Our service crews keep being asked to show customers how a handling robot is programmed, and we can't haul a real one around. I'd like a programmable robot arm in the 8 mm construction-toy system they already carry: studs 4.88 mm, pin holes 4.9 mm, cross axles 4.8 mm. We build our own field kit, so they should be able to take its structure apart and rebuild it by hand. We need one this year, on a middling budget.

It should turn half a circle either way, taking no more than 15 s for a half turn. It has to pick up a 20 g sample, turn it over, and move it up or down without tilting it. Samples are tubes, cups and odd tapered things, 10 to 80 mm across and at least 60 mm tall. They get gripped 220 to 400 mm above the bench and at least 450 mm out from the turning axis. We can set the racks wherever the arm wants them. Half a minute to close the grip is fine. It runs from a small netbook with two USB-A ports, 5 V and 0.5 A each. The crews also want two separate 9 V supplies on board, from AA cells, each with a reversing switch, for running a loose motor.

It stands free on a dry indoor bench, because customers won't let us clamp or screw anything down. Keep the foot inside a 300 mm square, and keep anything behind the turning axis within 350 mm of it. Total mass is under 2 kg with cells but without the netbook. Our prototype shop will make it. That's one technician, and no mould or special tool will ever pay for a single arm.

## Design

A 20 g sample weighs 0.2 N, so this arm mostly carries itself. It needs four motions: turn, lift, roll and grip. The system's medium gear motor, run on 5 V, gives about 0.02 N m lasting, 0.06 N m stalled and 220 rpm free. It draws 0.15 A at work and 0.47 A stalled. One USB port can therefore feed two working motors or one stalled one. I give each port a hub with two outlets and a limiter at 0.48 A, which makes four motors the budget.

**Keeping the sample level**

A plain pivoting arm, 450 mm from pivot to sample, would swing from 13° down to 10° up between the lowest and highest grips, and tilt the sample by as much. Correcting that takes a fifth motor. A carriage on a mast stays level, but it lifts the whole boom and its balance, nearly 1 kg, where an arm lifts about 0.3 kg. I choose a parallelogram. A rigid boom stands on the turntable, and two pairs of 232 mm chords, 32 mm apart, carry a nose that stays level.

The boom's middle lies 319 mm above the bench. At ±35° the nose moves 232 × sin 35° = 133 mm either way, so the claw's axis covers 186 to 452 mm.

I estimate 60 g for the chords, 150 g for the nose and 90 g for the claw. The lift torque at level is 0.26 kg × 9.81 × 0.232 m for nose, claw and sample, plus 0.07 N m for the chords: 0.66 N m.

A worm on a 40-tooth wheel at the pivot passes about 0.3 of the torque, so it would ask 0.66 / (40 × 0.3) = 0.055 N m of the motor, almost its stall. An 8:24 pair ahead of it brings that to 0.018 N m, hardly under the lasting 0.02, and still leaves 33 N on a 3.8 mm wide tooth, about 27 MPa. A lead screw pulling a 16 mm crank needs 0.66 / 0.016 = 41 N. At ±35° the crank's lever shrinks to about 13 mm, but the torque falls too, and the pull stays near 42 N.

The motor reaches the screw through mitre gears and an 8:24 pair. With 1.5 mm of lead the ratio is 3 × 2π × 16 / 1.5 = 200:1. At 35% efficiency the motor gives 0.66 / (200 × 0.35) = 0.01 N m, half its lasting torque.

The screw's pull goes through a 684 ball bearing to a shoulder in the housing, then through two hollow trunnions into brackets in the boom. The drive axle passes through the trunnions and carries only torque. A toothed clutch under a 6.8 N spring slips at about 0.04 N m, or 95 N in the ram, which limits the load when the arm jams.

**Standing free**

The baseplate is 256 mm square. The column stands 64 mm from two of its edges, which leaves room for the air unit and the hubs. Ahead of the turning axis, chords, nose, claw and sample make 128 kg mm. Without a counterweight the upper part's 0.6 kg would balance 194 mm out. It would tip over the edge with 0.6 × 130 = 78 kg mm, against 0.5 × 128 = 64 from the base, taking the base's mass at the plate's centre.

The crews want two battery supplies anyway, so those go on the tail. Two boxes of six AA cells, about 380 g together, sit 260 mm behind the axis and give 99 kg mm. The boom adds 11. What remains puts the upper 0.98 kg only 18 mm forward. That is inside the turntable's 27 mm rim, so the ring stays seated on its plain bearing.

Turning it needs about 0.3 × 9.6 N × 0.027 m = 0.08 N m. A worm on the 56-tooth ring gives 0.02 × 56 × 0.3 = 0.34 N m. Stalled, it gives 1.0 N m and pushes 36 N along its axle. Studs alone could lift under that, so pinned beams tie the worm's bearing bricks down.

**Roll and grip**

A second turntable stands on edge ahead of the nose. Its motor hangs behind the nose, between the chords. The drive is two mitre gears, a 40:24 pair with a slip clutch, a chain and a worm: 56 × 24 / 40 = 33.6:1. The clutch slips at 0.025 N m.

For the grip, a motor in the claw weighs 26 g and four small air cylinders weigh the same, so mass doesn't decide. Shape does: one motor gives all fingers a common stroke, while cylinders on shared air each stop where they meet a tapered sample. Two hoses also pass easily through the wrist's 24 mm bore.

At 1.25 bar a rod closes with 120 mm² × 0.125 MPa = 15 N, less some 5 N of seal drag. On an 80 mm sample the rod's lever is 16 mm and the pad tip's 80 mm, so each pad presses with 2.0 N.

The fingers slant inward by 9° on an 80 mm sample and by 36° on a 10 mm one. Between straight pads a thin tube would slide back unless friction passed tan 36° = 0.73. The pads' faces are therefore wedges of 23°, about halfway. From their tips to 11 mm further in, no straight-sided sample then meets a slope above 16°, which asks for a friction of 0.29. With friction of 0.3, each pad has 0.58 N of it on an 80 mm sample at the tips, and the slope takes 0.47 N. That leaves √(0.58² − 0.47²) = 0.34 N, so four pads carry 1.4 N. At the wedges' thick ends they carry 0.7 N, still above the sample's 0.2 N. A tapered sample's own slant uses up friction too. At 80 mm across it may be about 8° a side at the tips, but only 3° at the thick ends.

The fourth motor sits at the foot and cranks four pumps through 8:24. They sweep 4 × 24.6 mm² × 16 mm = 1,580 mm³ a turn. At 50 turns a minute I expect 0.5 cm³/s at pressure, or 1 mm/s at the rods. A second slip clutch on the same drive throws the valve toward the way the motor runs, so this motor also chooses between open and shut.

**Making one arm**

Nothing here can be moulded. Bricks, beams, panels and gears are printed in resin, which holds fine studs and teeth, and their pin holes are reamed. PA12, sintered from powder, goes where a piece springs, rubs, takes a tapping screw or lies against a motor. Studs that take electrical plugs are milled true. The baseplate is routed from HIPS sheet. The finger pads are printed in soft TPE, each in one piece with its wedge. The contact strips are laser-cut from spring steel and bent. Pins, axles, bushes, motors, clutches, cylinders, pumps, valve, chain and lead screw are bought.

Two flat leads, for lift and roll, and two 4 mm hoses climb inside the column and pass through the turntable. Along the boom the hoses become rigid tubes held in clips, then hang in loops long enough for the lift.

I build the foot and air unit first, then the column, the head with its worm, and the boom round its finished actuator. One filled battery box goes on before the nose and chords, and the other after them, so the arm never tips its base. Hubs, leads and hoses come last. Each battery drawer releases by two push pads. One of them faces the boom's tail wall, so to change cells the box is first pulled off its two pins. With both boxes off the arm would tip, so a label on each box's outer side says to take it off only while the other is on. The upper 0.79 kg then balances (128 − 11 − 50) / 0.79 = 85 mm out, and 0.79 × (85 − 64) = 17 kg mm stands against 0.5 × 64 = 32, even with all the base's mass at the turning axis. A tilt test with one box has to prove this, and that the turntable's snaps hold.

**Check against the brief**

- Half turn either way: met at the ring, which has no stop. Whether the leads and hoses bear the twist has to be worked out. Half turn in 15 s: 9 s at 20°/s, to be tested.
- Level lift over 220 to 400 mm: met, 186 to 452 mm.
- Reach of 450 mm: met. A 10 mm sample at the pads' tips is 525 mm out at the ends of the lift.
- 20 g payload: met by calculation in lift, 0.01 N m of 0.02. Not shown in grip: the slope asks for 0.29 of an assumed friction of 0.3, so the pads' friction has to be measured.
- Samples 10 to 80 mm across: met in size, as the pads close to about 3 mm and open past 130 mm. As timed moves drift, a tube won't always stand at the pads' tips, and by calculation the wedges hold it up to 11 mm further in. Beyond that a thin tube can slip off behind the pads, and an 80 mm one comes up against the hoses. The wedges need nearly all the friction I assume, so the hold is to be tested at 10 and 80 mm. A wide sample that tapers by more than 3° a side can slip before it is 11 mm in, so tapered ones are to be tested too. The claw also needs a stop that keeps samples at the tips, which isn't in the model yet. The two tiers of fingers are 48 mm apart, so 60 mm tall samples touch all four pads.
- Turning a sample over: met at the ring, ±180°, with the same question open for the wrist's hoses.
- Grip in 30 s: about 16 s for the full 16 mm stroke, to be tested.
- Two USB ports at 0.5 A: each hub limits its motors to 0.48 A, which leaves only 0.02 A for its controller and the limiter's tolerance. If they need more, the limit must drop. To be tested.
- Two 9 V supplies: met, six cells each, fused, with a reversing switch.
- Standing free: met by calculation, unless the claw jams. The loaded upper part balances 18 mm forward, and the nearest edge is 64 mm out. With one battery box off: met by calculation, tilt test to come. With both off: not met, by at least 78 − 64 = 14 kg mm. The foot needs ballast at its far corner.
- Foot in 300 mm: met, 256 mm. Behind the axis: met, 306 mm at the boxes' corners.
- Under 2 kg: the masses above add up to about 1.5 kg. I allow 1.75 kg, to be weighed.
- Rebuilt by hand: met for the structure. The actuator has glued joints, the hubs have screws, and the battery boxes have both.
- System fits: met as drawn, with studs 4.88, pin holes 4.9 and axles 4.8 mm. The prints are to be gauged.
- Budget: not costed. Delivery this year: not shown. Prices, lead times and shop hours are still to be added up.

Some weak spots stay open. Nothing reports position, so moves are timed and will drift. Turn and roll have no stops, and the lift has none at ±35°, so a careless command can wind up or strain the leads and hoses. Each needs a stop or an end switch. Reach can't be set apart from height, so racks must follow the claw's arc, and the claw can't pick from the bench itself. The screw's thread slope, 1.5 / (π × 3.25) = 0.15, is close to greased friction, so the arm relies partly on gear and motor drag to hold its height. If it sinks, the screw needs a finer lead. The clutch's slip torque will vary with friction, and it slips too late for a claw caught under a rack. At 95 N × 16 mm = 1.5 N m the fingertips pull with (1.5 − 0.66) / 0.232 = 3.6 N. Half a metre beyond the edge that makes 1.8 N m, and the foot holds 1.1 at most. The clutch needs a softer spring. Driven down onto a rack, the claw pushes with (1.5 + 0.66) / 0.232 = 9.3 N and tips the foot backward. Even a spring that only just lifts the arm would allow 5.7 N, still too much, so the lift also needs a switch that stops it on contact.

design.py (build123d, millimetres) builds the pieces and their assembly, and ends with product, the parts list, where each made piece names the folder of its shop programs. Its other words: bodies: what moves as one, the first standing still; joins: how the copies of a body hold; joints: a tree, each at 0 in the pose drawn; flexible: thin and springy; loops: pins that close a linkage; couples: gears, screws, belts and cables; springs: their two ends; cables: drawn only; order: each copy with the way it comes from, and how far; show: about six seconds of the product at work; beside: lies by the product; yearly: how many are made in a year; spec: the ratings, loads, sizes and flows of such a product; drives: what moves each axis; tools: tool points with their payload. Part 1 of 4:

FILE: design.py
"""Programmable construction-toy arm: a slewing boom on a column, a parallelogram lift, a rolling wrist and a pneumatic four-finger claw."""
import math
from functools import cache

from build123d import *


# ---- The building system's standard faces: stud, pin hole and cross hole, all on an 8 mm pitch
PITCH = 8
PLAY = 0.2  # an element is this much short of its pitches
THICK = PITCH - PLAY
BRICK_H = 9.6
PLATE_H = 3.2
STUD_D = 4.88  # 0.08 tight between the walls and posts of the element above
STUD_H = 1.7
STUD_BORE = 3
BRICK_WALL = 1.5
SOCKET_H = 2
BRICK_CORE = 1.2
POST_D = 3.2
TUBE_D = 6.5
HOLE_D = 4.9
HOLE_Z = 5.6  # a brick's holes above its underside
SLEEVE_D = 6.8  # the wall round a pin hole
RECESS_D = 6.2
RECESS_H = 0.8
BEAM_W = 7.4
BEAM_POCKET = 4.8
WEB = 2.4
THIN = PITCH / 2 - PLAY
AXLE_D = 4.8
AXLE_ARM = 1.8
CROSS_D = 4.75  # a cross hole grips the axle's four tips
CROSS_ARM = 1.82
LEAD_IN = 0.4
WALL = 1.2
GRIP = 0.05  # interference of a pressed seat
RUN = 0.3  # play of a printed running fit
BORE_LEAD_IN = (0.3, 1)  # for a spigot: a side, long

# ---- Special beams, clips and brackets
BENT_CORNERS = ((0, -3 * PITCH), (0, 0), (4 * PITCH, 3 * PITCH))  # 4 and 6 holes, on a 3-4-5 triangle
BENT_ANGLE = math.degrees(math.atan2(3, 4))
SHORT_ANGLE_CORNERS = ((PITCH, 0), (0, 0), (0, PITCH))
RAIL_CORNERS = ((-3 * PITCH, 0), (0, 0), (0, PITCH))  # 4 and 2 holes; the first is a cross hole
CHEEK_CORNERS = ((0, 0), (0, 2 * PITCH), (4 * PITCH, 2 * PITCH))  # 3 and 5 holes
PAD_W = 8.4
PAD_SLANT = 23  # degrees, about halfway between the fingers' slants on 10 and on 80 mm
BAR_D = 3.2  # rigid tubes and hose nipples
CLIP_Z = 7.2
CLIP_WRAP = 0.8
HEAD_FRAME = (30, 22)  # outside and inside, between its two noses

# ---- Pins and bushes
PIN_TIGHT_D = 4.95
PIN_FREE_D = 4.7
PIN_BORE = 3
PIN_COLLAR_D = 5.9
PIN_COLLAR_H = 1.5
PIN_LIP_D = 5.6
PIN_LIP_H = 0.7
PIN_RAMP = 40
PIN_SLOT_W = 1.2
PIN_SLOT_L = 6
BUSH_D = 7.4
BUSH_WAIST = 6.7
BUSH_RIM = 1.2

# ---- Panels: flat, 5 x 11 holes, and curved, 3 x 11
PANEL_L = 11
PANEL_W = 5
PANEL_PIN_X = 4 * PITCH
PANEL_PIN_Y = 2 * PITCH
PANEL_SKIN = 1.1
PANEL_RIM = THICK - RECESS_H - PLAY / 2
PANEL_BAND_W = 16
PANEL_BAND_H = 0.3
CROWN_W = 3 * PITCH
CROWN_H = 1.5 * PITCH
CROWN_R = PITCH

# ---- Baseplate with a smooth quarter-circle road
BASE_STUDS = 32
BASE_W = BASE_STUDS * PITCH
BASE_T = 1.6
BASE_CORNER = 4
ROAD_INNER_R = 54
ROAD_OUTER_R = 202

# ---- Gears, module 1 with short teeth
PRESSURE_ANGLE = 20
ADDENDUM = 0.8
DEDENDUM = 1.05
BACKLASH = 0.14  # off each wheel's teeth, in modules
GEAR_FACE = 3.8
GEAR_WEB = 1.6
GEAR_RIM = 1.6
SPROCKET_HOLES = (4.6, 2.8)  # radius, diameter
BEVEL_TEETH = 12
BEVEL_BACK = PITCH - PLAY / 2  # back face from the cone's apex
BEVEL_FRONT = 4.2
BEVEL_D = 13
WORM_L = 2 * PITCH - 0.3
WORM_PITCH_R = 4
WORM_TIP_R = 4.8
WORM_ROOT_R = 3.05
WORM_THREAD = 1.4  # thickness on the pitch line
WORM_LEAD = math.pi
CLUTCH_BORE = 7.6
CLUTCH_DISC = (12, 2)  # across, thick
CLUTCH_FACE = 5.6
CLUTCH_BOSS_D = 21.4
SPROCKET_TEETH = 16
CHAIN_LINKS = 19
CHAIN_ROLLER_D = 1
CHAIN_PLATE_W = 3.6
CHAIN_PLATE_T = 0.8
CHAIN_SPAN = math.hypot(4 * PITCH, 2 * PITCH)

# ---- Turntable; z = 0 is the middle of its toothed ring
TABLE_TEETH = 56
TABLE_HOLE_Z = 2 * PITCH
TABLE_LUG_Y = 2.5 * PITCH
TABLE_LUG_W = 2 * PITCH + BEAM_W
TABLE_LEG = 3
TABLE_BORE_R = 12.2
TABLE_JOURNAL_R = 13.4
TABLE_BASE_R = 27.4
TABLE_FLOOR_Z = -8.05
TABLE_CATCH_Z = -6.3
TABLE_FINGERS = 6
TABLE_FINGER_ARC = 30
TABLE_WINDOW_ARC = 34
BARB = 0.5
LATCH_PLAY = 0.15
WORM_OFFSET = TABLE_TEETH / 2 + WORM_PITCH_R

# ---- Medium motor
MOTOR_R = 11.9
MOTOR_L = 6 * PITCH - PLAY / 2
CAP_Z = PLAY / 2 - PITCH
OUTPUT_D = 7
OUTPUT_FLANGE_D = 9
CORE_D = 1.3  # one of the four cores of a flat lead
LEAD_W = 4 * CORE_D
WIRE_D = 1
LEAD_Y = 5.8

# ---- Linear actuator, along Z from its pivot
FORK_T = THIN
FORK_Z = PITCH + PLAY / 2
ACTUATOR_D = 14
ACTUATOR_BORE = 11.4
ACTUATOR_L = 82
GLAND_L = 2.8
TRUNNION_HOLE = 8
TRUNNION_D = TRUNNION_HOLE - RUN
TRUNNION_BORE = 5.3  # clear of the axle that drives through it
TRUNNION_END = 2 * PITCH - PLAY / 2
TRUNNION_BOSS_D = 13
GUSSET_W = 5 * PITCH
INPUT_D = 10.8
INPUT_END = 21.2
INPUT_ARM_W = 5  # the two spring arms that snap over the dog
INPUT_SLIT_W = 0.8
SCREW_BEARING = (4, 9, 4)  # ball bearing 684: bore, outside, width
BEARING_GAP = (5.6, 5.9)  # between its rings
BEARING_Z = 25
BEARING_SEAT_D = 4.008  # m5
BEARING_BORE = 9.1  # leaves a bond line round the outer ring
BEARING_RELIEF = 1.4  # at the shoulder, for the reamer to run out
SHOULDER_Z = BEARING_Z + SCREW_BEARING[2]
CROSS_PIN_D = 1.5
CROSS_PIN_Z = 22.4
SCREW_D = 4
SCREW_LEAD = 1.5
SCREW_START = 9.5
SCREW_END = 84.5
E_CLIP = (3.2, 7, 0.6)  # DIN 6799: groove, outside, thickness
E_CLIP_Z = 10.7
SHIM = (4, 8, 0.5)  # DIN 988: bore, outside, thickness
SPRING_WIRE = 0.6
SPRING_D = 6.4
SPRING_COILS = 4
SPRING_L = 5.5
SPRING_FREE = 9.5  # 6.8 N as fitted
SPRING_Z = E_CLIP_Z + E_CLIP[2] + SHIM[2]
DOG_D = 8
DOG_T = 2
DOG_Z = SPRING_Z + SPRING_L + DOG_T  # where the overload clutch's dog meets its collar
DOG_TOOTH = (3.2, 0.8)  # wide at the root, high
DOG_FLANK = 30  # degrees from the dog's face
DOG_LUG_W = 2.4
RAM_GUIDE = 8
RAM_D = RAM_GUIDE - RUN
RAM_BORE = 4.5
RAM_L = 60  # from its eye to its open end
NUT_D = 7.6
NUT_FLATS = 5.4
NUT_L = 8
NUT_Z = -56  # from the ram's eye

# ---- Air cylinder, along Z from its foot's eye
CYLINDER_D = 15
CYLINDER_BORE = 12.7
CYLINDER_FLOOR = 6
BARREL_END = 35
CYLINDER_L = 42
NIPPLE_L = 5
NIPPLE_BORE = 1.4
NIPPLE_Z = (8, 37)
ROD_D = 3
ROD_L = 44  # from the eye's centre to the piston's end
EYE_NECK_L = 9
PISTON_L = 4.6
HOSE_D = 4
TEE_ARM = 7
TUBE_L = 9 * PITCH
SUPPLY_TUBE_L = 6 * PITCH
HOSE_LEAD = 1  # a hose leaves its nipple straight for so long

# ---- Pump and valve
PUMP_D = 7.6
PUMP_BORE = 5.6
PUMP_L = 29
PUMP_ROD_D = 2
PUMP_ROD_L = 27.5  # leaves a tenth of the stroke as dead room
PUMP_PISTON_L = 3
PUMP_NECK_L = 4.5
VALVE_W = 30
VALVE_H = 24
VALVE_TOP = 10  # its top and its front from the spool
VALVE_PORT_PITCH = 6
VALVE_LEVER_L = 18
VALVE_THROW = 30

# ---- Battery box, six AA cells
BOX_L = 8 * PITCH
BOX_W = 4 * PITCH - PLAY
BOX_RIM_Z = -27
BOX_TOP_Z = 29
BOX_ROOF_Z = 27
BOX_CHAMFER = 3.5
BOX_SIDE = 1
BOX_FLOOR = 2.4
BOX_EAR_X = 5 * PITCH
BOX_LUG = 9
DOOR_X = 4
DOOR_T = 1.3
DOOR_W = 44
DOOR_TOP_Z = 15
CRADLE = (1.6, 26, 24)
CELL_POST = 7.4
HOOK_W = 8
HOOK_PAD = (0.8, 5)  # the catch, on which a finger presses: proud, high
HOOK_L = 17.5
HOOK_NOSE = 1.5
BOX_LABEL = (52, 8, 0.2)
BOX_LABEL_Z = 20  # between the door and the chamfer
CELL_D = 14.3
CELL_L = 50.3
CELL_PIP_D = 5.1
CELL_PITCH = 14.5  # the largest LR6 of IEC 60086
CELLS_X = 6
CELL_Z = (BOX_RIM_Z + BOX_ROOF_Z) / 2
STRIP_T = 0.2
STRIP_W = 4
STRIP_FLAT = 3.6
STRIP_WING = 6.5
STRIP_ANGLE = 17
STRIP_FREE = 3  # degrees that it is bent further than it sits
STRIP_BEND_R = 0.8
PEG_D = 2
PEG_HEAD = (3.2, 0.5)
SWITCH_X = -23
SWITCH_SIZE = (11, 6.6, 5)
SWITCH_LEVER = 1.5
SWITCH_THROW = 2
SWITCH_LEVER_L = 6.5
SLIDER_L = 27
SLIDER_W = 5.6
SLIDER_STEM = 4
SLIDER_SOCKET = 2.8
SLIDER_PLAY = (1.2, 0.8)
SLIDER_X = -12
OUTLET_X = 2 * PITCH
BOARD_T = 1.6
BOARD_CORNER = 1
BOX_BOARD = (13, 28)
BOX_BOARD_Z = 17
BOX_SCREWS = [(-26.5, -9), (-26.5, 9)]
BOX_WIRE_PADS = ((3, 8), (3, 5))  # from the cells; to the outlet
SCREW_BOSS_D = 4.6  # for TAPPING 2.2
SCREW_PILOT_D = 1.7
SCREW_CLEAR_D = 2.4
TAPPING_L = 9.5

# ---- USB hub, 4 x 5 studs, its two ports toward +Y
HUB_STUDS = (4, 5)
HUB_H = 2 * BRICK_H
PLUG_H = BRICK_H / 2
HUB_DECK_Z = HUB_H - PLUG_H
HUB_STEP_Y = PITCH / 2
HUB_PORTS = [(-PITCH, 1.5 * PITCH), (PITCH, 1.5 * PITCH)]
HUB_SCREWS = [(-PITCH, -1.5 * PITCH), (PITCH, -1.5 * PITCH)]
HUB_BOARD = (28, 36)
HUB_BOARD_Z = 6
HUB_SEAT_Z = 4.8
HUB_CORD_Y = -15  # the board's socket for the cord
HUB_CORD_Z = 13
HUB_WALL_Y = (PLAY + WALL - HUB_STUDS[1] * PITCH) / 2
GROMMET = (7.4, 3.6, 4.4)
GROMMET_NECK = 4.4
CONTACT_SLOT = (11, 1.6)
CONTACT_PITCH = 2.54
CONTACT_W = 0.64  # square, as the pins of a 2.54 mm header
PLUG_KEY = (1, 2.4)  # a rib that lets a plug on one way only
PLUG_KEY_Y = 4.9
HUB_NOSE_R = 4
CORD_D = 3

# ---- Netbook, 10.1 inch
NETBOOK_SIZE = (262, 178, 18)
NETBOOK_LID = (262, 152, 8)
NETBOOK_SCREEN = (223, 125)
NETBOOK_SCREEN_Y = 65
NETBOOK_HINGE_Y = 83
NETBOOK_HINGE_R = 6
NETBOOK_OPEN = 131
KEYBOARD = (248, 86)
KEYBOARD_Y = 10
KEY_ROWS = ((1, 1, 1, 1, 4.4, 1, 1, 1, 1, 1, 1), (2, *[1] * 10, 2.4), (1.6, *[1] * 11, 1.8), (1.3, *[1] * 12, 1.1), (0.8, *[1] * 12, 1.6), (0.8,) * 18)
USB_PLUG = (22, 15, 7.5)
USB_PLUG_Y = (34, 16)
USB_SHELL = (12, 12, 4.5)
USB_Z = 11
NETBOOK_CORNER = 10
NETBOOK_BUTTON = (66, 12, 0.6)
NETBOOK_PAD = (66, 36)
NETBOOK_PAD_AT = (-10, -54)
NETBOOK_SEAM = 0.6
NETBOOK_SEAM_Y = 58
NETBOOK_SEAM_Z = 14
NETBOOK_KEY = (16, 6)  # the power and the touchpad keys
NETBOOK_KEY_AT = (113, 65)
NETBOOK_LIGHTS = (4, 11, 2)  # how many, pitch, across
NETBOOK_LIGHTS_AT = (98, -83)
NETBOOK_BUMPER = (5, 1)  # across, high
NETBOOK_BUMPER_X = (46, 121)
KEY_GAP = 1.5
KEY_H = 2

# ---- The arm. The slew axis is Z, and the boom points toward -X
BASE_CENTRE = (8 * PITCH, -8 * PITCH)
FOOT_HALF = 3.5 * PITCH  # the foot's and the head's bricks from the slew axis
COLUMN_X = 2.5 * PITCH
COLUMN_Y = 2 * PITCH
COLUMN_PIN_Z = BASE_T + BRICK_H + 2 * PLATE_H + HOLE_Z
SPLICE_Z = COLUMN_PIN_Z + 14 * PITCH
HEAD_Z = SPLICE_Z + 15 * PITCH
RING_Z = HEAD_Z + TABLE_HOLE_Z
ROW_Z = 2 * PITCH  # the upper and lower rows of holes from the middle of boom and nose
BOOM_Z = RING_Z + TABLE_HOLE_Z + 2 * PITCH + ROW_Z
BOOM_Y = 2.5 * PITCH
SKIN_Y = BOOM_Y + PITCH  # panels and chords
PANEL_X = (-7 * PITCH, 9 * PITCH, 21 * PITCH)
MOTOR_WALL_X = 2.5 * PITCH
TAIL_WALL_X = 26.5 * PITCH
BOX_X = TAIL_WALL_X + PITCH + BOX_EAR_X
BOOM_PLUG_X = (-12 * PITCH, 11 * PITCH)
BOOM_PLUG_Y = -2 * PITCH
CLIP_X = (-15.5 * PITCH, -8.5 * PITCH)
PIVOT_X = -15 * PITCH
CHORD_L = 29 * PITCH
LINK_AT = (10 * PITCH, 18 * PITCH)
CRANK = 2 * PITCH
CRANK_CORNERS = ((CRANK, 0), (0, 0), (0, CRANK))  # the second axle through the chords, the pivot, the ram's eye
CRANK_LEAVES = 3  # thin angles on each side of the ram
BRACKET_PIN_X = (-8 * PITCH, -4 * PITCH, 0, 6 * PITCH)  # two in the boom's front, two in its middle
DIP = 13  # degrees that the chords point below level
LIFT_LIMIT = 35
NOSE_Y = 1.5 * PITCH
NOSE_GEAR_X = -8 * PITCH  # from the nose's pivots
WRIST_X = -12 * PITCH
NOSE_MOTOR_X = 3 * PITCH
PALM_X = 3 * PITCH  # from the wrist's ring
CYLINDER_Y = 2 * PITCH
KNUCKLE = (PALM_X + 4 * PITCH, 7 * PITCH)
FINGER_Z = 3 * PITCH
FINGER_HOLES = 11
FINGER_EYE = 3 * PITCH
FINGER_SPREAD = 7  # degrees outward
FINGER_OPEN = 19
FINGER_SHUT = 40  # degrees inward, where the pads meet
AIR_Y = 4 * PITCH  # the compressor's shaft
AIR_Z = BASE_T + 3 * BRICK_H + HOLE_Z
AIR_LOW_Z = AIR_Z - 2 * PITCH  # the valve's spool and the pumps' feet
AIR_MOTOR_X = 5 * PITCH
AIR_MOTOR_Y = AIR_Y + 2 * PITCH
AIR_KNEE_Y = AIR_Y - 2 * PITCH  # where the compressor's rails are pinned to its cheeks
AIR_CRANK_TURN = 225
VALVE_X = 8.5 * PITCH
PUMPS_X = 15.5 * PITCH
PUMPS = 4
SPACER_X = (PUMPS + 0.5) * PITCH / 2  # the half bushes and the crank webs from the middle of the pumps
WEB_X = (PUMPS + 2) * PITCH / 2
PUMP_SWING = 18
PUMP_TEE = (17, -15)  # the row of tees that gathers the pumps' air: above the barrels' axes, and from their feet
PUMP_TEE_LEAN = 65  # of their stems toward the pumps
PUMP_TEE_OFFSETS = (8, 1, -6)  # of each from the pump that feeds its stem
PUMP_HOSE_BENDS = (((6, 21, 0), (6, 3, -13)), ((1, 20, 1), (1, 4, -10)), ((-4, 20, 2), (-4, 5, -10)))  # place and heading, from each pump
FIRST_HOSE_BENDS = (((9, 19, 5), (10, 1, -3)), ((16, 19, -1), (4, 0, -9)))
SUPPLY_TUBE_AT = (113, -16, 45)
SUPPLY_TUBE_TURN = 135
OUTLET_HOSE_BENDS = (((147, -27, 53), (0, 13, 4)), ((159, -10, 39), (4, -5, -7)))
INLET_HOSE_BENDS = (((61, 14, 59), (-1, -12, -1)), ((77, 3, 45), (8, 5, -2)))
HUBS_AT = [(-6 * PITCH, -19.5 * PITCH), (-2 * PITCH, -19.5 * PITCH)]
NETBOOK_AT = (-17, -470)
NETBOOK_TURN = 2
FOOT_TEE = Vector(66, 0, 0)  # the middle one of the three hose tees for the cylinders' feet
HEAD_TEE = Vector(90, 0, 0)  # and of the three for their heads
SIDE_TEE_Y = 2 * PITCH
FOOT_HOSE_BEND = ((54, 7.6, 23.5), (-8, -4, 1))  # place and heading
HEAD_HOSE_BEND = ((82, 14, 20.5), (-10, 1, 5))
SLEW_LIMIT = 180  # the turntables have no stop, and leads and hoses twist through their bores
ROLL_LIMIT = 180
ACTUATOR_SWING = 3
RAM_STROKE = (92, 132)  # eye to eye
CYLINDER_SWING = 15
ROD_OUT = BARREL_END - SOCKET_H - PISTON_L + ROD_L  # eye to eye, with the piston at the head
PUMP_STROKE = (PUMP_ROD_L + CYLINDER_FLOOR, PUMP_ROD_L + PUMP_L - SOCKET_H - PUMP_PISTON_L)

X, Y, Z = Vector(1, 0, 0), Vector(0, 1, 0), Vector(0, 0, 1)
SIDES = (-1, 1)
UP = (Align.CENTER, Align.CENTER, Align.MIN)
DOWN = (Align.CENTER, Align.CENTER, Align.MAX)


def polar(r, degrees):
    return r * math.cos(math.radians(degrees)), r * math.sin(math.radians(degrees))


def row(count):
    """Places of count holes or studs about the middle."""
    return [(k - (count - 1) / 2) * PITCH for k in range(count)]


def spot(x, y, z, along=X, up=Z):
    """A place: an element's own X lies along, its own Z up."""
    return Plane((x, y, z), x_dir=along, z_dir=up).location


def turned(*profile):
    """The section of a round body about Z, from (radius, z) corners."""
    with BuildSketch(Plane.XZ) as section:
        Polygon(*profile, align=None)
    return section.sketch


@cache
def cross(across=CROSS_D, arm=CROSS_ARM):
    """The section of a cross hole or a cross axle."""
    with BuildSketch() as section:
        Rectangle(PITCH, arm)
        Rectangle(arm, PITCH)
        Circle(across / 2, mode=Mode.INTERSECT)
    return section.sketch


@cache
def pin_hole():
    """The room of one pin hole along Z, with a recess at each mouth for a pin's collar or lip."""
    face, floor = THICK / 2, THICK / 2 - RECESS_H
    half = [(0, face), (RECESS_D / 2, face), (RECESS_D / 2, floor), (HOLE_D / 2, floor)]
    with BuildPart() as room:
        revolve(turned(*half, *[(r, -z) for r, z in half[::-1]]), Axis.Z)
    return room.part


@cache
def rim_hole():
    """A pin hole through a rim, recessed at its +Z mouth only: the pin's lip catches behind the rim."""
    face, floor = THICK / 2, THICK / 2 - RECESS_H
    with BuildPart() as room:
        revolve(turned((0, face), (RECESS_D / 2, face), (RECESS_D / 2, floor), (HOLE_D / 2, floor), (HOLE_D / 2, -floor), (0, -floor)), Axis.Z)
    return room.part


def flank(teeth, module, tip, root, backlash):
    """One involute flank from root to tip: (radius, degrees from the middle of the tooth)."""
    pitch_r = module * teeth / 2
    base_r = pitch_r * math.cos(math.radians(PRESSURE_ANGLE))
    involute = lambda r: math.tan(a := math.acos(min(base_r / r, 1))) - a
    start = max(base_r, root)
    radii = [root] * (root < start) + [start, (start + tip) / 2, tip]
    return [(r, math.degrees((math.pi / 2 - backlash) / teeth + involute(pitch_r) - involute(r))) for r in radii]


@cache
def toothed(teeth, module=1, addendum=ADDENDUM, dedendum=DEDENDUM, backlash=BACKLASH):
    """The outline of a spur gear with a tooth on +X."""
    side = flank(teeth, module, module * (teeth / 2 + addendum), module * (teeth / 2 - dedendum), backlash)
    edges, step = [], 360 / teeth
    for k in range(teeth):
        rising, falling = ([polar(r, k * step + way * a) for r, a in side] for way in (-1, 1))
        for points in (rising, falling):
            edges.append(Edge.make_three_point_arc(*points[-3:]))
            edges += [Edge.make_line(*points[:2])] * (len(points) > 3)
        edges.append(Edge.make_line(rising[-1], falling[-1]))
        edges.append(Edge.make_line(falling[0], polar(side[0][0], (k + 1) * step - side[0][1])))
    with BuildSketch() as outline:
        make_face(edges)
    return outline.sketch


# ======== Bricks, plates, beams and panels
@cache
def brick(studs):
    """A 1-wide brick with hollow studs and a pin hole between each two."""
    length = studs * PITCH - PLAY
    holes = [Location((x, 0, HOLE_Z), (90, 0, 0)) for x in row(studs - 1)]
    with BuildPart() as part:
        Box(length, THICK, BRICK_H, align=UP)
        Box(length - 2 * BRICK_WALL, THICK - 2 * BRICK_WALL, SOCKET_H, align=UP, mode=Mode.SUBTRACT)  # the band that grips studs
        with BuildSketch(Plane.XY.offset(SOCKET_H)):  # coring between the holes
            with GridLocations(length - 2 * BRICK_WALL - POST_D + PLAY, PITCH, 2, 1):
                Rectangle(POST_D - PLAY, THICK - 2 * BRICK_WALL)
            with GridLocations(PITCH, PITCH, studs, 1):
                Rectangle(BRICK_CORE, THICK - 2 * BRICK_WALL)
        extrude(amount=BRICK_H - PLATE_H, mode=Mode.SUBTRACT)
        with GridLocations(PITCH, PITCH, studs - 1, 1):
            Cylinder(POST_D / 2, SOCKET_H, align=UP)
        with Locations(*holes):
            add(pin_hole(), mode=Mode.SUBTRACT)
        with Locations(*[(x, 0, BRICK_H) for x in row(studs)]):
            Cylinder(STUD_D / 2, STUD_H, align=UP)
            Cylinder(STUD_BORE / 2, STUD_H, align=UP, mode=Mode.SUBTRACT)
    return part.part


@cache
def plate(wide, long, holes=False):
    """A plate, long along X; posts under a 1-wide one, tubes under a wider one."""
    length, width = long * PITCH - PLAY, wide * PITCH - PLAY
    with BuildPart() as part:
        with BuildSketch():
            Rectangle(length, width)
        extrude(amount=PLATE_H)
        Box(length - 2 * BRICK_WALL, width - 2 * BRICK_WALL, SOCKET_H, align=UP, mode=Mode.SUBTRACT)
        with GridLocations(PITCH, PITCH, long - 1, max(wide - 1, 1)):
            Cylinder((POST_D if wide == 1 else TUBE_D) / 2, SOCKET_H, align=UP)
            if wide > 1:
                Cylinder(PIN_FREE_D / 2, PLATE_H if holes else SOCKET_H, align=UP, mode=Mode.SUBTRACT)
        with Locations((0, 0, PLATE_H)), GridLocations(PITCH, PITCH, long, wide):
            Cylinder(STUD_D / 2, STUD_H, align=UP)
    return part.part


def legs(corners):
    """The middle and the length of each straight between the corner holes of a beam."""
    pairs = [(Vector(a), Vector(b)) for a, b in zip(corners, corners[1:])]
    return [(spot(*(a + b) / 2, b - a), (b - a).length) for a, b in pairs]


def holes_of(corners):
    return [Vector(corners[0]), *((middle * Pos(x, 0)).position for middle, span in legs(corners) for x in row(round(span / PITCH) + 1)[1:])]


def straight(holes):
    return (row(holes)[0], 0), (row(holes)[-1], 0)


@cache
def beam(corners):
    """A studless beam with its holes along Z, cored between them from both faces."""
    with BuildPart() as part:
        with BuildSketch():
            for middle, span in legs(corners):
                with Locations(middle):
                    SlotCenterToCenter(span, BEAM_W)
        extrude(amount=THICK / 2)
        with BuildSketch(Plane.XY.offset(THICK / 2)) as channel:
            for middle, span in legs(corners):
                with Locations(middle):
                    Rectangle(span, BEAM_POCKET)
        extrude(amount=-RECESS_H, mode=Mode.SUBTRACT)
        with BuildSketch(Plane.XY.offset(THICK / 2)):
            add(channel.sketch_local)
            with Locations(*holes_of(corners)):
                Circle(SLEEVE_D / 2, mode=Mode.SUBTRACT)
        extrude(amount=(WEB - THICK) / 2, mode=Mode.SUBTRACT)
        mirror(about=Plane.XY)
        with Locations(*holes_of(corners)):
            add(pin_hole(), mode=Mode.SUBTRACT)
    return part.part


def crossed_beam(corners, *crosses):
    """A beam with cross holes at these places."""
    with BuildPart() as part:
        add(beam(corners))
        with Locations(*crosses):
            Cylinder(TUBE_D / 2, THICK)
        with BuildSketch(), Locations(*crosses):
            add(cross())
        extrude(amount=THICK / 2, both=True, mode=Mode.SUBTRACT)
    return part.part


def make_bent_beam():
    return crossed_beam(BENT_CORNERS, Pos(BENT_CORNERS[0]), Pos(BENT_CORNERS[-1]) * Rot(0, 0, BENT_ANGLE))


def make_angle_2x4():
    return crossed_beam(RAIL_CORNERS, RAIL_CORNERS[0])


def make_angle_3x5():
    return beam(CHEEK_CORNERS)


def make_crank_web():
    return crossed_beam(straight(2), *straight(2))


def make_keyed_beam_3():
    return crossed_beam(straight(3), straight(3)[1])


@cache
def thin_beam(corners):
    """A half-thick beam with cross holes at its corner and ends."""
    with BuildPart() as part:
        with BuildSketch():
            for middle, span in legs(corners):
                with Locations(middle):
                    SlotCenterToCenter(span, BEAM_W)
            for hole in holes_of(corners):
                with Locations(hole):
                    if (round(hole.X), round(hole.Y)) in corners:
                        add(cross(), mode=Mode.SUBTRACT)
                    else:
                        Circle(HOLE_D / 2, mode=Mode.SUBTRACT)
        extrude(amount=THIN / 2, both=True)
    return part.part


def make_crank_angle():
    return thin_beam(CRANK_CORNERS)


def make_short_angle():
    return thin_beam(SHORT_ANGLE_CORNERS)


@cache
def make_rubber_pad():
    """The soft two-hole block at a fingertip. Its gripping face, toward -Y, is a wedge that thickens toward the finger's root."""
    x, y = polar(PAD_W / 2 - GRIP, PAD_SLANT - 90)
    x += PITCH / 2
    back = y - (x + PITCH) * math.tan(math.radians(PAD_SLANT))
    with BuildPart() as part:
        with BuildSketch():
            SlotCenterToCenter(PITCH, PAD_W)
            Polygon((x, y), (PITCH / 2, 0), (-PITCH, 0), (-PITCH, back), align=None)
            with GridLocations(PITCH, PITCH, 2, 1):
                add(cross(), mode=Mode.SUBTRACT)
        extrude(amount=THICK / 2, both=True)
    return part.part


@cache
def make_clip_tile():
    """A 1 x 1 tile whose jaws hold a tube along X."""
    with BuildPart() as part:
        with BuildSketch():
            Rectangle(THICK, THICK)
        extrude(amount=PLATE_H)
        Box(THICK - 2 * BRICK_WALL, THICK - 2 * BRICK_WALL, SOCKET_H, align=UP, mode=Mode.SUBTRACT)
        with BuildSketch(Plane.YZ):
            with Locations((0, CLIP_Z)):
                Rectangle(RECESS_D, CLIP_Z - PLATE_H, align=(Align.CENTER, Align.MAX))
                Circle(RECESS_D / 2)
                Circle((BAR_D - GRIP) / 2, mode=Mode.SUBTRACT)
            with Locations((0, CLIP_Z + CLIP_WRAP)):
                Rectangle(PITCH, PITCH, align=(Align.CENTER, Align.MIN), mode=Mode.SUBTRACT)
        extrude(amount=BAR_D / 2, both=True)
    return part.part


def make_cross_block():
    """A connector with a pin hole along X, and one pitch above it a cross hole along Y."""
    with BuildPart() as part:
        with BuildSketch(Plane.YZ):
            Circle(THICK / 2)
            Rectangle(THICK, 2 * PITCH, align=(Align.CENTER, Align.MIN))
        extrude(amount=THICK / 2, both=True)
        with BuildSketch(Plane.XZ):
            SlotCenterToCenter(2 * PITCH, THICK, rotation=90)
            with Locations((0, PITCH)):
                add(cross(), mode=Mode.SUBTRACT)
        extrude(amount=THICK, both=True, mode=Mode.INTERSECT)
        add(pin_hole(), rotation=(0, 90, 0), mode=Mode.SUBTRACT)
    return part.part


HEAD_FRAME_HOLES = [spot(x, side * 1.5 * PITCH, 0, X, Y * side) for x in row(3) for side in SIDES]


@cache
def make_head_frame():
    """An open frame between the turntable's lugs: pin holes in its two rails, and across them a nose with a cross hole at each end"""
    with BuildPart() as part:
        with BuildSketch():
            RectangleRounded(HEAD_FRAME[0], 4 * PITCH - PLAY, SOCKET_H)
            Rectangle(6 * PITCH - PLAY, BEAM_W)
            Rectangle(HEAD_FRAME[1], 4 * PITCH - PLAY - 2 * PANEL_RIM, mode=Mode.SUBTRACT)
        extrude(amount=BEAM_W / 2, both=True)
        with Locations(*HEAD_FRAME_HOLES):
            add(rim_hole(), mode=Mode.SUBTRACT)
        extrude(Plane.YZ * cross(), amount=3 * PITCH, both=True, mode=Mode.SUBTRACT)
    return part.part


PANEL_FACE_HOLES = [spot(sx * PANEL_PIN_X, sy * PANEL_PIN_Y, 0) for sx in SIDES for sy in SIDES]
PANEL_EDGE_HOLES = [spot(x, side * PANEL_PIN_Y, 0, X, Y * side) for x in row(7) for side in SIDES]
PANEL_EDGE_HOLES += [spot(side * (PANEL_PIN_X + PITCH), y, 0, Y, X * side) for y in row(3) for side in SIDES]


@cache
def make_panel():
    """A flat panel, its skin toward +Z: four holes through the face, seven in each long edge, three in each end."""
    length, width = PANEL_L * PITCH - PLAY, PANEL_W * PITCH - PLAY
    with BuildPart() as part:
        Box(length, width, THICK)
        chamfer(part.edges().filter_by(Axis.X).group_by(Axis.Z)[-1], LEAD_IN)
        with BuildSketch(Plane.XY.offset(-THICK / 2)):  # the hollow back
            Rectangle(length - 2 * PANEL_RIM, width - 2 * PANEL_RIM)
            with GridLocations(2 * (PANEL_PIN_X + PITCH), 2 * PANEL_PIN_Y, 2, 2):
                Rectangle(BEAM_POCKET, BEAM_POCKET)
        extrude(amount=THICK - PANEL_SKIN, mode=Mode.SUBTRACT)
        with Locations((0, 0, THICK / 2)):  # a sunk band along it, which stops short of the end holes' recesses
            Box(length - PANEL_RIM, PANEL_BAND_W + 2 * WALL, PANEL_SKIN + PANEL_BAND_H, align=DOWN)
            Box(length - 2 * SOCKET_H, PANEL_BAND_W, PANEL_BAND_H, align=DOWN, mode=Mode.SUBTRACT)
        with Locations(*PANEL_FACE_HOLES):
            add(pin_hole(), mode=Mode.SUBTRACT)
        with Locations(*PANEL_EDGE_HOLES):
            add(rim_hole(), mode=Mode.SUBTRACT)
    return part.part


CURVED_END_HOLES = [spot(side * (PANEL_PIN_X + PITCH), PITCH / 2, PITCH / 2, Y, X * side) for side in SIDES]


def crown_section(less=0):
    """Across a curved panel: a flat top and a round shoulder. With less = its wall, its inside."""
    with BuildSketch(Plane.YZ) as section:
        with Locations((CROWN_W / 2, 0)):
            Rectangle(CROWN_W - PLAY - 2 * less, CROWN_H - less, align=(Align.CENTER, Align.MIN))
        fillet(section.vertices().group_by(Axis.Y)[-1].sort_by(Axis.X)[-1], CROWN_R - less)
    return section.sketch


@cache
def make_curved_panel():
    """A closed shell with its shoulder toward +Y: two sunk holes through the face, one in each end, and a channel underneath that grips a row of studs."""
    length, floor = PANEL_L * PITCH - PLAY, CROWN_H - 2 * RECESS_H
    face_holes = [(side * PANEL_PIN_X, PANEL_PIN_Y) for side in SIDES]
    with BuildPart() as hollow:  # the underside
        extrude(crown_section(WALL), amount=length / 2 - WALL, both=True)
        with BuildSketch():
            with Locations((0, NOSE_Y)):
                with GridLocations(PITCH, THICK - 2 * BRICK_WALL + WALL, 1, 2):
                    Rectangle(length, WALL)
                with GridLocations(PITCH, PITCH, PANEL_L - 4, 1):
                    Circle(POST_D / 2)
            with Locations(*face_holes):
                Circle(TUBE_D / 2)
            with GridLocations(length - PANEL_RIM, PITCH, 2, 1):
                Rectangle(PANEL_RIM, PITCH + WALL, align=(Align.CENTER, Align.MIN))
        extrude(amount=CROWN_H, mode=Mode.SUBTRACT)
        with Locations(*[(x, y, floor - WALL) for x, y in face_holes]):
            Cylinder(RECESS_D / 2 + WALL, PITCH, align=UP, mode=Mode.SUBTRACT)
    with BuildPart() as part:
        extrude(crown_section(), amount=length / 2, both=True)
        add(hollow.part, mode=Mode.SUBTRACT)
        with Locations((0, NOSE_Y, 0)), GridLocations(length - WALL, PITCH, 2, 1):
            Box(WALL, THICK - 2 * BRICK_WALL, SOCKET_H, align=UP, mode=Mode.SUBTRACT)
        with Locations(*[(x, y, floor) for x, y in face_holes]):
            Cylinder(RECESS_D / 2, PITCH, align=UP, mode=Mode.SUBTRACT)
            Cylinder(HOLE_D / 2, floor, align=DOWN, mode=Mode.SUBTRACT)
        with Locations(*CURVED_END_HOLES):
            add(rim_hole(), mode=Mode.SUBTRACT)
    return part.part


BASE_STUDS_AT = [(x, y, BASE_T) for x in row(BASE_STUDS) for y in row(BASE_STUDS) if not ROAD_INNER_R < math.hypot(x - BASE_W / 2, y + BASE_W / 2) < ROAD_OUTER_R]


@cache
def make_baseplate():
    with BuildPart() as part:
        with BuildSketch():
            RectangleRounded(BASE_W - PLAY, BASE_W - PLAY, BASE_CORNER)
        extrude(amount=BASE_T)
        with Locations(*BASE_STUDS_AT):
            Cylinder(STUD_D / 2, STUD_H, align=UP)
    return part.part


# ======== Pins, axles and bushes
@cache
def snap_pin(d, above=1):
    """A hollow pin along Z with its collar at the origin: one pitch below it, one or two above. The slotted ends spring their lips into a hole's recess."""
    top, bottom = above * PITCH - PLAY / 2, PLAY / 2 - PITCH
    with BuildPart() as part:
        Cylinder(PIN_COLLAR_D / 2, PIN_COLLAR_H)
        with Locations((0, 0, bottom + PIN_LIP_H)):
            Cylinder(d / 2, top - bottom - 2 * PIN_LIP_H, align=UP)
        for way, z in zip(SIDES, (bottom, top)):
            with BuildSketch(Plane((0, 0, z - way * (PIN_LIP_H - PLAY)), x_dir=X, z_dir=Z * way)) as lip:
                SlotOverall(PIN_LIP_D, PIN_FREE_D)  # oval, so that it passes the hole when its slot closes
            extrude(amount=-PLAY)
            extrude(lip.sketch, amount=PIN_LIP_H - PLAY, taper=PIN_RAMP)
        Cylinder(PIN_BORE / 2, 2 * top, mode=Mode.SUBTRACT)
        with BuildSketch(Plane.XZ), Locations((0, top), (0, bottom)):
            SlotOverall(2 * PIN_SLOT_L, PIN_SLOT_W, rotation=90)
        extrude(amount=PITCH, both=True, mode=Mode.SUBTRACT)
    return part.part


@cache
def axle(pitches):
    """A cross axle along Z."""
    end, r = (pitches * PITCH - PLAY) / 2, AXLE_D / 2
    with BuildPart() as part:
        revolve(turned((0, -end), (r - LEAD_IN, -end), (r, LEAD_IN - end), (r, end - LEAD_IN), (r - LEAD_IN, end), (0, end)), Axis.Z)
        extrude(cross(BEAM_W, AXLE_ARM), amount=end, both=True, mode=Mode.INTERSECT)
    return part.part


@cache
def axle_pin(pitches):
    """A smooth pin below the collar, and a cross axle above it."""
    with BuildPart() as part:
        add(snap_pin(PIN_FREE_D))
        split(bisect_by=Plane.XY, keep=Keep.BOTTOM)
        Cylinder(PIN_COLLAR_D / 2, PIN_COLLAR_H)
        with Locations((0, 0, pitches * PITCH / 2)):
            add(axle(pitches))
    return part.part


def make_stop_axle():
    """Four pitches of axle with a head that sinks into a hole's recess."""
    with BuildPart() as part:
        add(axle(4))
        with Locations((0, 0, 2 * PITCH - PLAY / 2)):
            Cylinder(PIN_COLLAR_D / 2, RECESS_H, align=DOWN)
    return part.part


@cache
def bush(length):
    with BuildPart() as part:
        Cylinder(BUSH_WAIST / 2, length)
        with Locations((0, 0, (length - BUSH_RIM) / 2), (0, 0, (BUSH_RIM - length) / 2)):
            Cylinder(BUSH_D / 2, BUSH_RIM)
        extrude(cross(), amount=length, both=True, mode=Mode.SUBTRACT)
    return part.part


# ======== Gears
@cache
def spur_gear(teeth, pin_holes=(), cross_holes=()):
    """A gear with a cross hole in a hub one pitch long; from 24 teeth on it has a thin web with sleeved holes."""
    with BuildPart() as part:
        extrude(toothed(teeth), amount=GEAR_FACE / 2, both=True)
        if pin_holes:
            with BuildSketch(Plane.XY.offset(GEAR_WEB / 2), Plane.XY.offset(-GEAR_FACE / 2)):
                Circle(teeth / 2 - DEDENDUM - GEAR_RIM)
                with Locations(*pin_holes):
                    Circle(SLEEVE_D / 2, mode=Mode.SUBTRACT)
            extrude(amount=(GEAR_FACE - GEAR_WEB) / 2, mode=Mode.SUBTRACT)
        Cylinder(min(RECESS_D / 2, teeth / 2 - DEDENDUM - PLAY / 4), THICK)
        if pin_holes:
            with Locations(*pin_holes):
                Cylinder(HOLE_D / 2, THICK, mode=Mode.SUBTRACT)
        with BuildSketch(), Locations((0, 0), *cross_holes):
            add(cross())
        extrude(amount=THICK, both=True, mode=Mode.SUBTRACT)
    return part.part


@cache
def make_bevel_gear():
    """A mitre gear: the apex of its cone is the origin, its back faces +Z. The teeth have the involute of the back cone."""
    pitch_r, slant = BEVEL_TEETH / 2, math.sqrt(2)
    cone_r = pitch_r * slant
    side = flank(BEVEL_TEETH * slant, 1, cone_r + ADDENDUM, cone_r - 1.5 * DEDENDUM, 2 * BACKLASH)
    back_cone = Plane((0, 0, 2 * pitch_r), x_dir=(1, 0, -1), z_dir=(1, 0, 1))
    root_slope = (pitch_r - DEDENDUM / slant) / (pitch_r + DEDENDUM / slant)
    with BuildSketch(back_cone) as section:
        with BuildLine():
            rising, falling = ([polar(r, way * a) for r, a in side] for way in (-1, 1))
            ThreePointArc(*rising[1:])
            ThreePointArc(*falling[1:])
            Polyline(rising[1], rising[0], falling[0], falling[1])
            Line(rising[-1], falling[-1])
        make_face()
    with BuildPart() as tooth:
        loft([section.sketch.face().scale(f, about=(0, 0, 0)) for f in (0.55, 1.3)], ruled=True)
    with BuildPart() as part:
        revolve(turned((0, 0), (2 * pitch_r * root_slope, 2 * pitch_r), (0, 2 * pitch_r)), Axis.Z)
        with PolarLocations(0, BEVEL_TEETH):
            add(tooth.part)
        with Locations((0, 0, BEVEL_FRONT)):
            Cylinder(BEVEL_D / 2, BEVEL_BACK - BEVEL_FRONT, align=UP, mode=Mode.INTERSECT)
        extrude(cross(), amount=PITCH, mode=Mode.SUBTRACT)
    return part.part


@cache
def make_worm():
    """A single-start right-hand worm along Z; at z = 0 its groove is on +X."""
    slope = math.tan(math.radians(PRESSURE_ANGLE))
    half = lambda r: (WORM_LEAD - WORM_THREAD) / 2 + (r - WORM_PITCH_R) * slope
    out = WORM_TIP_R + PLAY
    with BuildPart() as groove:
        with BuildLine() as path:
            Helix(WORM_LEAD, WORM_LEAD, WORM_PITCH_R)
        sweep(turned((WORM_ROOT_R, -half(WORM_ROOT_R)), (out, -half(out)), (out, half(out)), (WORM_ROOT_R, half(WORM_ROOT_R))), path.line, is_frenet=True)
    with BuildPart() as part:
        Cylinder(WORM_TIP_R, WORM_L, rotation=(0, 0, 45))
        for turn in range(-3, 3):
            with Locations((0, 0, turn * WORM_LEAD)):
                add(groove.part, mode=Mode.SUBTRACT)
        extrude(cross(), amount=WORM_L, both=True, mode=Mode.SUBTRACT)
    return part.part


def make_gear_8():
    return spur_gear(8)


def make_gear_16():
    with BuildPart() as part:
        add(spur_gear(SPROCKET_TEETH))
        with PolarLocations(SPROCKET_HOLES[0], 4, 45):
            Cylinder(SPROCKET_HOLES[1] / 2, THICK, mode=Mode.SUBTRACT)
    return part.part


def make_gear_24():
    return spur_gear(24, tuple((x, y) for x in row(2) for y in row(2)), ((-PITCH, 0), (PITCH, 0)))


def make_gear_40():
    return spur_gear(40, tuple((x, y) for x in row(4) for y in row(4) if min(abs(x), abs(y)) < PITCH), tuple(polar(PITCH, 90 * k) for k in range(4)))


@cache
def make_clutch_gear():
    """The rim of the 24-tooth slip clutch."""
    with BuildPart() as part:
        extrude(toothed(24), amount=CLUTCH_FACE / 2, both=True)
        Cylinder(CLUTCH_BOSS_D / 2, THICK - 2 * PLAY)
        Cylinder((CLUTCH_DISC[0] + PLAY) / 2, CLUTCH_DISC[1] + PLAY / 2, mode=Mode.SUBTRACT)
        Cylinder(CLUTCH_BORE / 2, THICK, mode=Mode.SUBTRACT)
    return part.part


@cache
def make_clutch_hub():
    with BuildPart() as part:
        Cylinder((CLUTCH_BORE - PLAY) / 2, THICK)
        chamfer(part.edges().filter_by(GeomType.CIRCLE), LEAD_IN)
        Cylinder(CLUTCH_DISC[0] / 2, CLUTCH_DISC[1])
        extrude(cross(), amount=THICK, both=True, mode=Mode.SUBTRACT)
    return part.part


def plain_ring(bore, outside, height):
    with BuildPart() as part:
        Cylinder(outside / 2, height, align=UP)
        Cylinder(bore / 2, height, align=UP, mode=Mode.SUBTRACT)
    return part.part


def chain_rollers():
    """The chain's joints round two sprockets, at the origin and on +X; the first lies on -X."""
    with BuildSketch() as track, Locations((CHAIN_SPAN / 2, 0)):
        SlotCenterToCenter(CHAIN_SPAN, SPROCKET_TEETH)
    loop = track.sketch.wire()
    start = loop.param_at_point((-SPROCKET_TEETH / 2, 0, 0))
    return [loop @ ((start + k / CHAIN_LINKS) % 1) for k in range(CHAIN_LINKS)]


@cache
def make_chain():
    rollers, inner = chain_rollers(), GEAR_FACE / 2 + PLAY
    with BuildPart() as part:
        with Locations(*rollers):
            Cylinder(CHAIN_ROLLER_D / 2, 2 * inner)
        with BuildSketch(Plane.XY.offset(inner), Plane.XY.offset(-inner - CHAIN_PLATE_T)):
            for middle, span in legs([*rollers, rollers[0]]):
                with Locations(middle):
                    Rectangle(span, CHAIN_PLATE_W - WALL)
            with Locations(*rollers):
                Circle(CHAIN_PLATE_W / 2)
        extrude(amount=CHAIN_PLATE_T)
    return part.part


# ======== Turntable
LUG_HOLES = [(x, side * TABLE_LUG_Y, TABLE_HOLE_Z) for x in row(3) for side in SIDES]


@cache
def lug_openings(foot_z):
    """The window and the three pin holes of the lug on +Y."""
    with BuildPart() as room:
        with BuildSketch(Plane.XZ.offset(-TABLE_LUG_Y - THICK / 2)), Locations((0, foot_z)):
            Rectangle(TABLE_LUG_W - 2 * TABLE_LEG, TABLE_HOLE_Z - BEAM_W / 2 - foot_z, align=(Align.CENTER, Align.MIN))
        extrude(amount=THICK)
        with Locations(*[spot(*hole, X, Y) for hole in LUG_HOLES[1::2]]):
            add(rim_hole())
    return room.part


@cache
def lug(foot_z):
    """The bracket on +Y of a turntable half, standing on z = foot_z."""
    with BuildPart() as part:
        with BuildSketch(Plane.XY.offset(foot_z)), Locations((0, TABLE_LUG_Y)):
            Rectangle(TABLE_LUG_W, THICK)
        extrude(amount=TABLE_HOLE_Z + BEAM_W / 2 - foot_z)
        with BuildSketch(Plane.XZ), Locations((0, TABLE_HOLE_Z)):  # round shoulders
            Rectangle(2 * TABLE_LUG_W, BEAM_W, align=(Align.CENTER, Align.MIN))
            SlotOverall(TABLE_LUG_W + PLAY, BEAM_W + PLAY, mode=Mode.SUBTRACT)
        extrude(amount=TABLE_BASE_R, both=True, mode=Mode.SUBTRACT)
        inner, sill = TABLE_LUG_Y - THICK / 2 + RECESS_H, TABLE_HOLE_Z - BEAM_W / 2 - PLAY
        with BuildSketch(Plane.YZ), Locations((0, sill)):  # room for the pins' lips
            Rectangle(inner, PITCH, align=Align.MIN)
        extrude(amount=TABLE_LUG_W, both=True, mode=Mode.SUBTRACT)
        add(lug_openings(foot_z), mode=Mode.SUBTRACT)
    return part.part


@cache
def finger_windows():
    """The windows over the barbs of the turntable's snap fingers."""
    top, r = GEAR_FACE / 2, TABLE_JOURNAL_R
    with BuildPart() as window:
        revolve(turned((r, TABLE_CATCH_Z), (r + WALL, TABLE_CATCH_Z), (r + WALL, top), (r, top)), Axis.Z, TABLE_WINDOW_ARC)
    with BuildPart() as room, PolarLocations(0, TABLE_FINGERS, (TABLE_FINGER_ARC - TABLE_WINDOW_ARC) / 2 + TABLE_FINGER_ARC / 2):
        add(window.part)
    return room.part


@cache
def make_turntable_ring():
    """The toothed half. Its fingers are the journal, and snap under the base's flange."""
    top, r, tip = GEAR_FACE / 2, TABLE_JOURNAL_R, TABLE_FLOOR_Z + PLAY
    with BuildPart() as finger:
        revolve(turned((PITCH, 0), (PITCH, tip), (r - PLAY, tip), (r + BARB, TABLE_CATCH_Z - BARB), (r + BARB, 0)), Axis.Z, TABLE_FINGER_ARC)
    with BuildPart() as part:
        extrude(toothed(TABLE_TEETH), amount=top, both=True)
        with PolarLocations(0, TABLE_FINGERS, TABLE_FINGER_ARC / 2):
            add(finger.part)
        Cylinder(TABLE_BORE_R, 2 * TABLE_HOLE_Z, mode=Mode.SUBTRACT)
        add(finger_windows(), mode=Mode.SUBTRACT)
        with PolarLocations(0, 2):
            add(lug(top))
    return part.part


@cache
def make_turntable_base():
    """The plain half: a trough whose two rims carry the ring."""
    top, floor = -GEAR_FACE / 2 - PLAY / 4, TABLE_FLOOR_Z + GEAR_WEB
    bore, catch = TABLE_JOURNAL_R + RUN / 2, TABLE_CATCH_Z + LATCH_PLAY
    hub, rim = bore + BRICK_WALL, TABLE_BASE_R - SOCKET_H
    with BuildPart() as part:
        revolve(turned((hub, TABLE_FLOOR_Z), (TABLE_BASE_R, TABLE_FLOOR_Z), (TABLE_BASE_R, top), (rim, top), (rim, floor), (hub + BRICK_WALL, floor),
                       (hub + BRICK_WALL, top), (bore + 2 * LEAD_IN, top), (bore, top - BRICK_WALL), (bore, catch), (hub, catch)), Axis.Z)
        with PolarLocations(0, 2), Locations(Rot(180, 0, 0)):
            add(lug(-TABLE_FLOOR_Z))
    return part.part


# ======== Medium gear motor
@cache
def motor_outline():
    with BuildSketch() as outline:
        Circle(MOTOR_R)
        Rectangle(2 * PITCH - PLAY, MOTOR_R + PLAY / 2, align=(Align.CENTER, Align.MAX))
    return outline.sketch


@cache
def make_motor_cap():
    """The face with its four pin holes."""
    with BuildPart() as part:
        extrude(Plane.XY.offset(CAP_Z) * motor_outline(), amount=THICK)
        with Locations((0, 0, -PITCH / 2)):
            Cylinder((OUTPUT_D + PLAY) / 2, THICK, mode=Mode.SUBTRACT)
            with PolarLocations(PITCH, 4):
                add(pin_hole(), mode=Mode.SUBTRACT)
    return part.part


@cache
def make_motor_housing():
    """Its lead leaves by a slot in the back."""
    with BuildPart() as part:
        extrude(Plane.XY.offset(-MOTOR_L) * motor_outline(), amount=MOTOR_L + CAP_Z)
        with Locations((0, 0, CAP_Z)):
            Cylinder((OUTPUT_FLANGE_D + PLAY) / 2, WALL + PLAY, align=DOWN, mode=Mode.SUBTRACT)
        with Locations((0, LEAD_Y, -MOTOR_L)):
            Box(LEAD_W + 2 * PLAY, CORE_D + 2 * PLAY, WALL, align=UP, mode=Mode.SUBTRACT)
    return part.part


@cache
def make_output_carrier():
    with BuildPart() as part:
        with Locations((0, 0, -PITCH)):
            Cylinder(OUTPUT_FLANGE_D / 2, WALL, align=DOWN)
            Cylinder(OUTPUT_D / 2, -CAP_Z, align=UP)
        extrude(cross(), amount=-PITCH, mode=Mode.SUBTRACT)
    return part.part

# ======== Linear actuator: pivots about X; the arm's weight pulls its ram along Z, and a claw driven against the table pushes it
@cache
def actuator_bore():
    """From the fork: the room of the input hub, the bearing's seat, its shoulder, and the room of the ram."""
    land, floor, r = SHOULDER_Z - BEARING_RELIEF, SHOULDER_Z + WEB, ACTUATOR_BORE / 2
    mouth = INPUT_D / 2 + BARB  # a lead-in
    seat, neck, hub, step = BEARING_BORE / 2, SCREW_BEARING[1] / 2 - RECESS_H, (INPUT_D + RUN) / 2, BEARING_Z - LEAD_IN
    with BuildPart() as room:
        revolve(turned((0, FORK_Z), (mouth, FORK_Z), (mouth, SCREW_START), (hub, SCREW_START + WALL), (hub, step),
                       (seat + LEAD_IN, step), (seat, BEARING_Z), (seat, land), (seat + PLAY, land), (seat + PLAY, SHOULDER_Z), (neck, SHOULDER_Z), (neck, floor),
                       (r, floor), (r, ACTUATOR_L - BORE_LEAD_IN[1]), (r + BORE_LEAD_IN[0], ACTUATOR_L), (0, ACTUATOR_L)), Axis.Z)
    return room.part


@cache
def make_actuator_housing():
    """Its two hollow trunnions carry the ram's pull; the axle that passes through them carries only torque."""
    with BuildPart() as part:
        with BuildSketch(Plane.XZ), Locations((0, -THICK / 2)):  # the fork round the mitre gears
            Rectangle(2 * (FORK_Z + FORK_T), THICK / 2 + FORK_Z + FORK_T, align=(Align.CENTER, Align.MIN))
            Rectangle(2 * FORK_Z, THICK / 2 + FORK_Z, align=(Align.CENTER, Align.MIN), mode=Mode.SUBTRACT)
        extrude(amount=ACTUATOR_D / 2 + LEAD_IN, both=True)
        with Locations((0, 0, ACTUATOR_L)):
            Cylinder(ACTUATOR_D / 2, ACTUATOR_L - FORK_Z - BRICK_WALL, align=DOWN)
        add(actuator_bore(), mode=Mode.SUBTRACT)
        with Locations(*[spot(side * (TRUNNION_END - LEAD_IN), 0, 0, Y, X * side) for side in SIDES]):
            Cylinder(TRUNNION_D / 2, PITCH / 2, align=DOWN)
            Cone(TRUNNION_D / 2, TRUNNION_D / 2 - LEAD_IN, LEAD_IN, align=UP)
        Cylinder(TRUNNION_BORE / 2, 4 * PITCH, rotation=(0, 90, 0), mode=Mode.SUBTRACT)
    return part.part


@cache
def make_actuator_bracket():
    """A beam of 15 holes, with a half-thick gusset that carries one of the actuator's trunnions two pitches above its middle."""
    foot, shoulder = SLEEVE_D / 2, polar(TRUNNION_BOSS_D / 2 - PLAY, 45)
    with BuildPart() as part:
        add(beam(straight(15)))
        with BuildSketch():
            Polygon((-GUSSET_W / 2, foot), (GUSSET_W / 2, foot), (shoulder[0], ROW_Z + shoulder[1]), (-shoulder[0], ROW_Z + shoulder[1]), align=None)
            with Locations((0, ROW_Z)):
                Circle(TRUNNION_BOSS_D / 2)
                Circle(TRUNNION_HOLE / 2, mode=Mode.SUBTRACT)
        extrude(amount=THICK / 2)
    return part.part


def make_actuator_gland():
    """Glued into the housing's mouth, it guides the ram."""
    with BuildPart() as part:
        Cylinder((ACTUATOR_BORE - PLAY) / 2, GLAND_L, align=DOWN)
        chamfer(part.edges().sort_by(Axis.Z)[0], LEAD_IN)
        Cylinder(ACTUATOR_D / 2, SOCKET_H, align=UP)
        Cylinder(RAM_GUIDE / 2, PITCH, mode=Mode.SUBTRACT)
    return part.part


def make_cross_pin():
    """ISO 2338, 1.5 x 8."""
    with BuildPart() as part:
        Cylinder(CROSS_PIN_D / 2, DOG_D, align=UP)
        chamfer(part.edges().filter_by(GeomType.CIRCLE), CROSS_PIN_D / 10)
    return part.part


def make_actuator_hub():
    """The orange input: a cross stub for the mitre gear, and a cup round the overload clutch. The dog's lugs snap into the windows of its two spring arms, and slide there."""
    with BuildPart() as part:
        with Locations((0, 0, BEVEL_BACK)):
            Cylinder(INPUT_D / 2, INPUT_END - BEVEL_BACK, align=UP)
        chamfer(part.edges().sort_by(Axis.Z)[-1], LEAD_IN)
        extrude(Plane.XY.offset(BEVEL_BACK) * cross(AXLE_D, AXLE_ARM), amount=AXLE_D / 2 + PLAY - BEVEL_BACK)
        with Locations((0, 0, SCREW_START)):
            Cylinder((DOG_D + RUN) / 2, INPUT_END - SCREW_START, align=UP, mode=Mode.SUBTRACT)
        with Locations((0, 0, DOG_Z + PLAY / 2)):
            Box(DOG_LUG_W + PLAY, 2 * INPUT_D, DOG_T + DOG_TOOTH[1] + 2 * PLAY, align=DOWN, mode=Mode.SUBTRACT)
        with Locations(*[(side * (INPUT_ARM_W + INPUT_SLIT_W) / 2, 0, SCREW_START) for side in SIDES]):
            Box(INPUT_SLIT_W, 2 * INPUT_D, INPUT_END - SCREW_START, align=UP, mode=Mode.SUBTRACT)
    return part.part


@cache
def dog_teeth(play=0):
    """Two ridges that cross on z = 0."""
    with BuildPart() as part:
        for plane in (Plane.XZ, Plane.YZ):
            with BuildSketch(plane):
                Trapezoid(DOG_TOOTH[0] + play, DOG_TOOTH[1] + play, DOG_FLANK, align=(Align.CENTER, Align.MIN))
            extrude(amount=DOG_D, both=True)
        Cylinder(DOG_D / 2 + play, PITCH, mode=Mode.INTERSECT)
    return part.part


def make_actuator_dog():
    """It runs free on the screw, and the spring holds its four teeth in the collar. At 0.04 N m, which is 95 N in the ram, they ride out and click round."""
    r, tip = DOG_D / 2 - PLAY, DOG_D / 2 + BARB + PLAY / 2
    with BuildPart() as part:
        Cylinder(DOG_D / 2, DOG_T, align=DOWN)
        add(dog_teeth())
        with BuildSketch(Plane.YZ):
            Polygon((-r, -DOG_T), (r, -DOG_T), (tip, -DOG_T / 2), (tip, 0), (-tip, 0), (-tip, -DOG_T / 2), align=None)
        extrude(amount=DOG_LUG_W / 2, both=True)
        Cylinder((SCREW_D + RUN) / 2, PITCH, mode=Mode.SUBTRACT)
    return part.part


def make_actuator_collar():
    """Pinned on the screw. It takes the dog's teeth, and its nose passes the screw's pull to the bearing's inner ring."""
    nose, step = BEARING_GAP[0] / 2, BEARING_Z - BARB
    with BuildPart() as part:
        revolve(turned((0, DOG_Z), (DOG_D / 2, DOG_Z), (DOG_D / 2, step), (nose, step), (nose, BEARING_Z), (0, BEARING_Z)), Axis.Z)
        Cylinder((SCREW_D - GRIP) / 2, BEARING_Z, align=UP, mode=Mode.SUBTRACT)
        with Locations(Pos(0, 0, DOG_Z) * Rot(0, 0, 45)):
            add(dog_teeth(PLAY / 2), mode=Mode.SUBTRACT)
        add(nipple(CROSS_PIN_Z, -PITCH, PITCH, CROSS_PIN_D - GRIP), mode=Mode.SUBTRACT)
    return part.part


def make_actuator_spring():
    return plain_ring(SPRING_D - 2 * SPRING_WIRE, SPRING_D, SPRING_L)


def make_spring_shim():
    return plain_ring(SHIM[0] + GRIP, *SHIM[1:])


def make_e_clip():
    groove, outside, thick = E_CLIP
    with BuildPart() as part:
        add(plain_ring(*E_CLIP))
        Box(outside, groove - 2 * PLAY, thick, align=(Align.MIN, Align.CENTER, Align.MIN), mode=Mode.SUBTRACT)
    return part.part
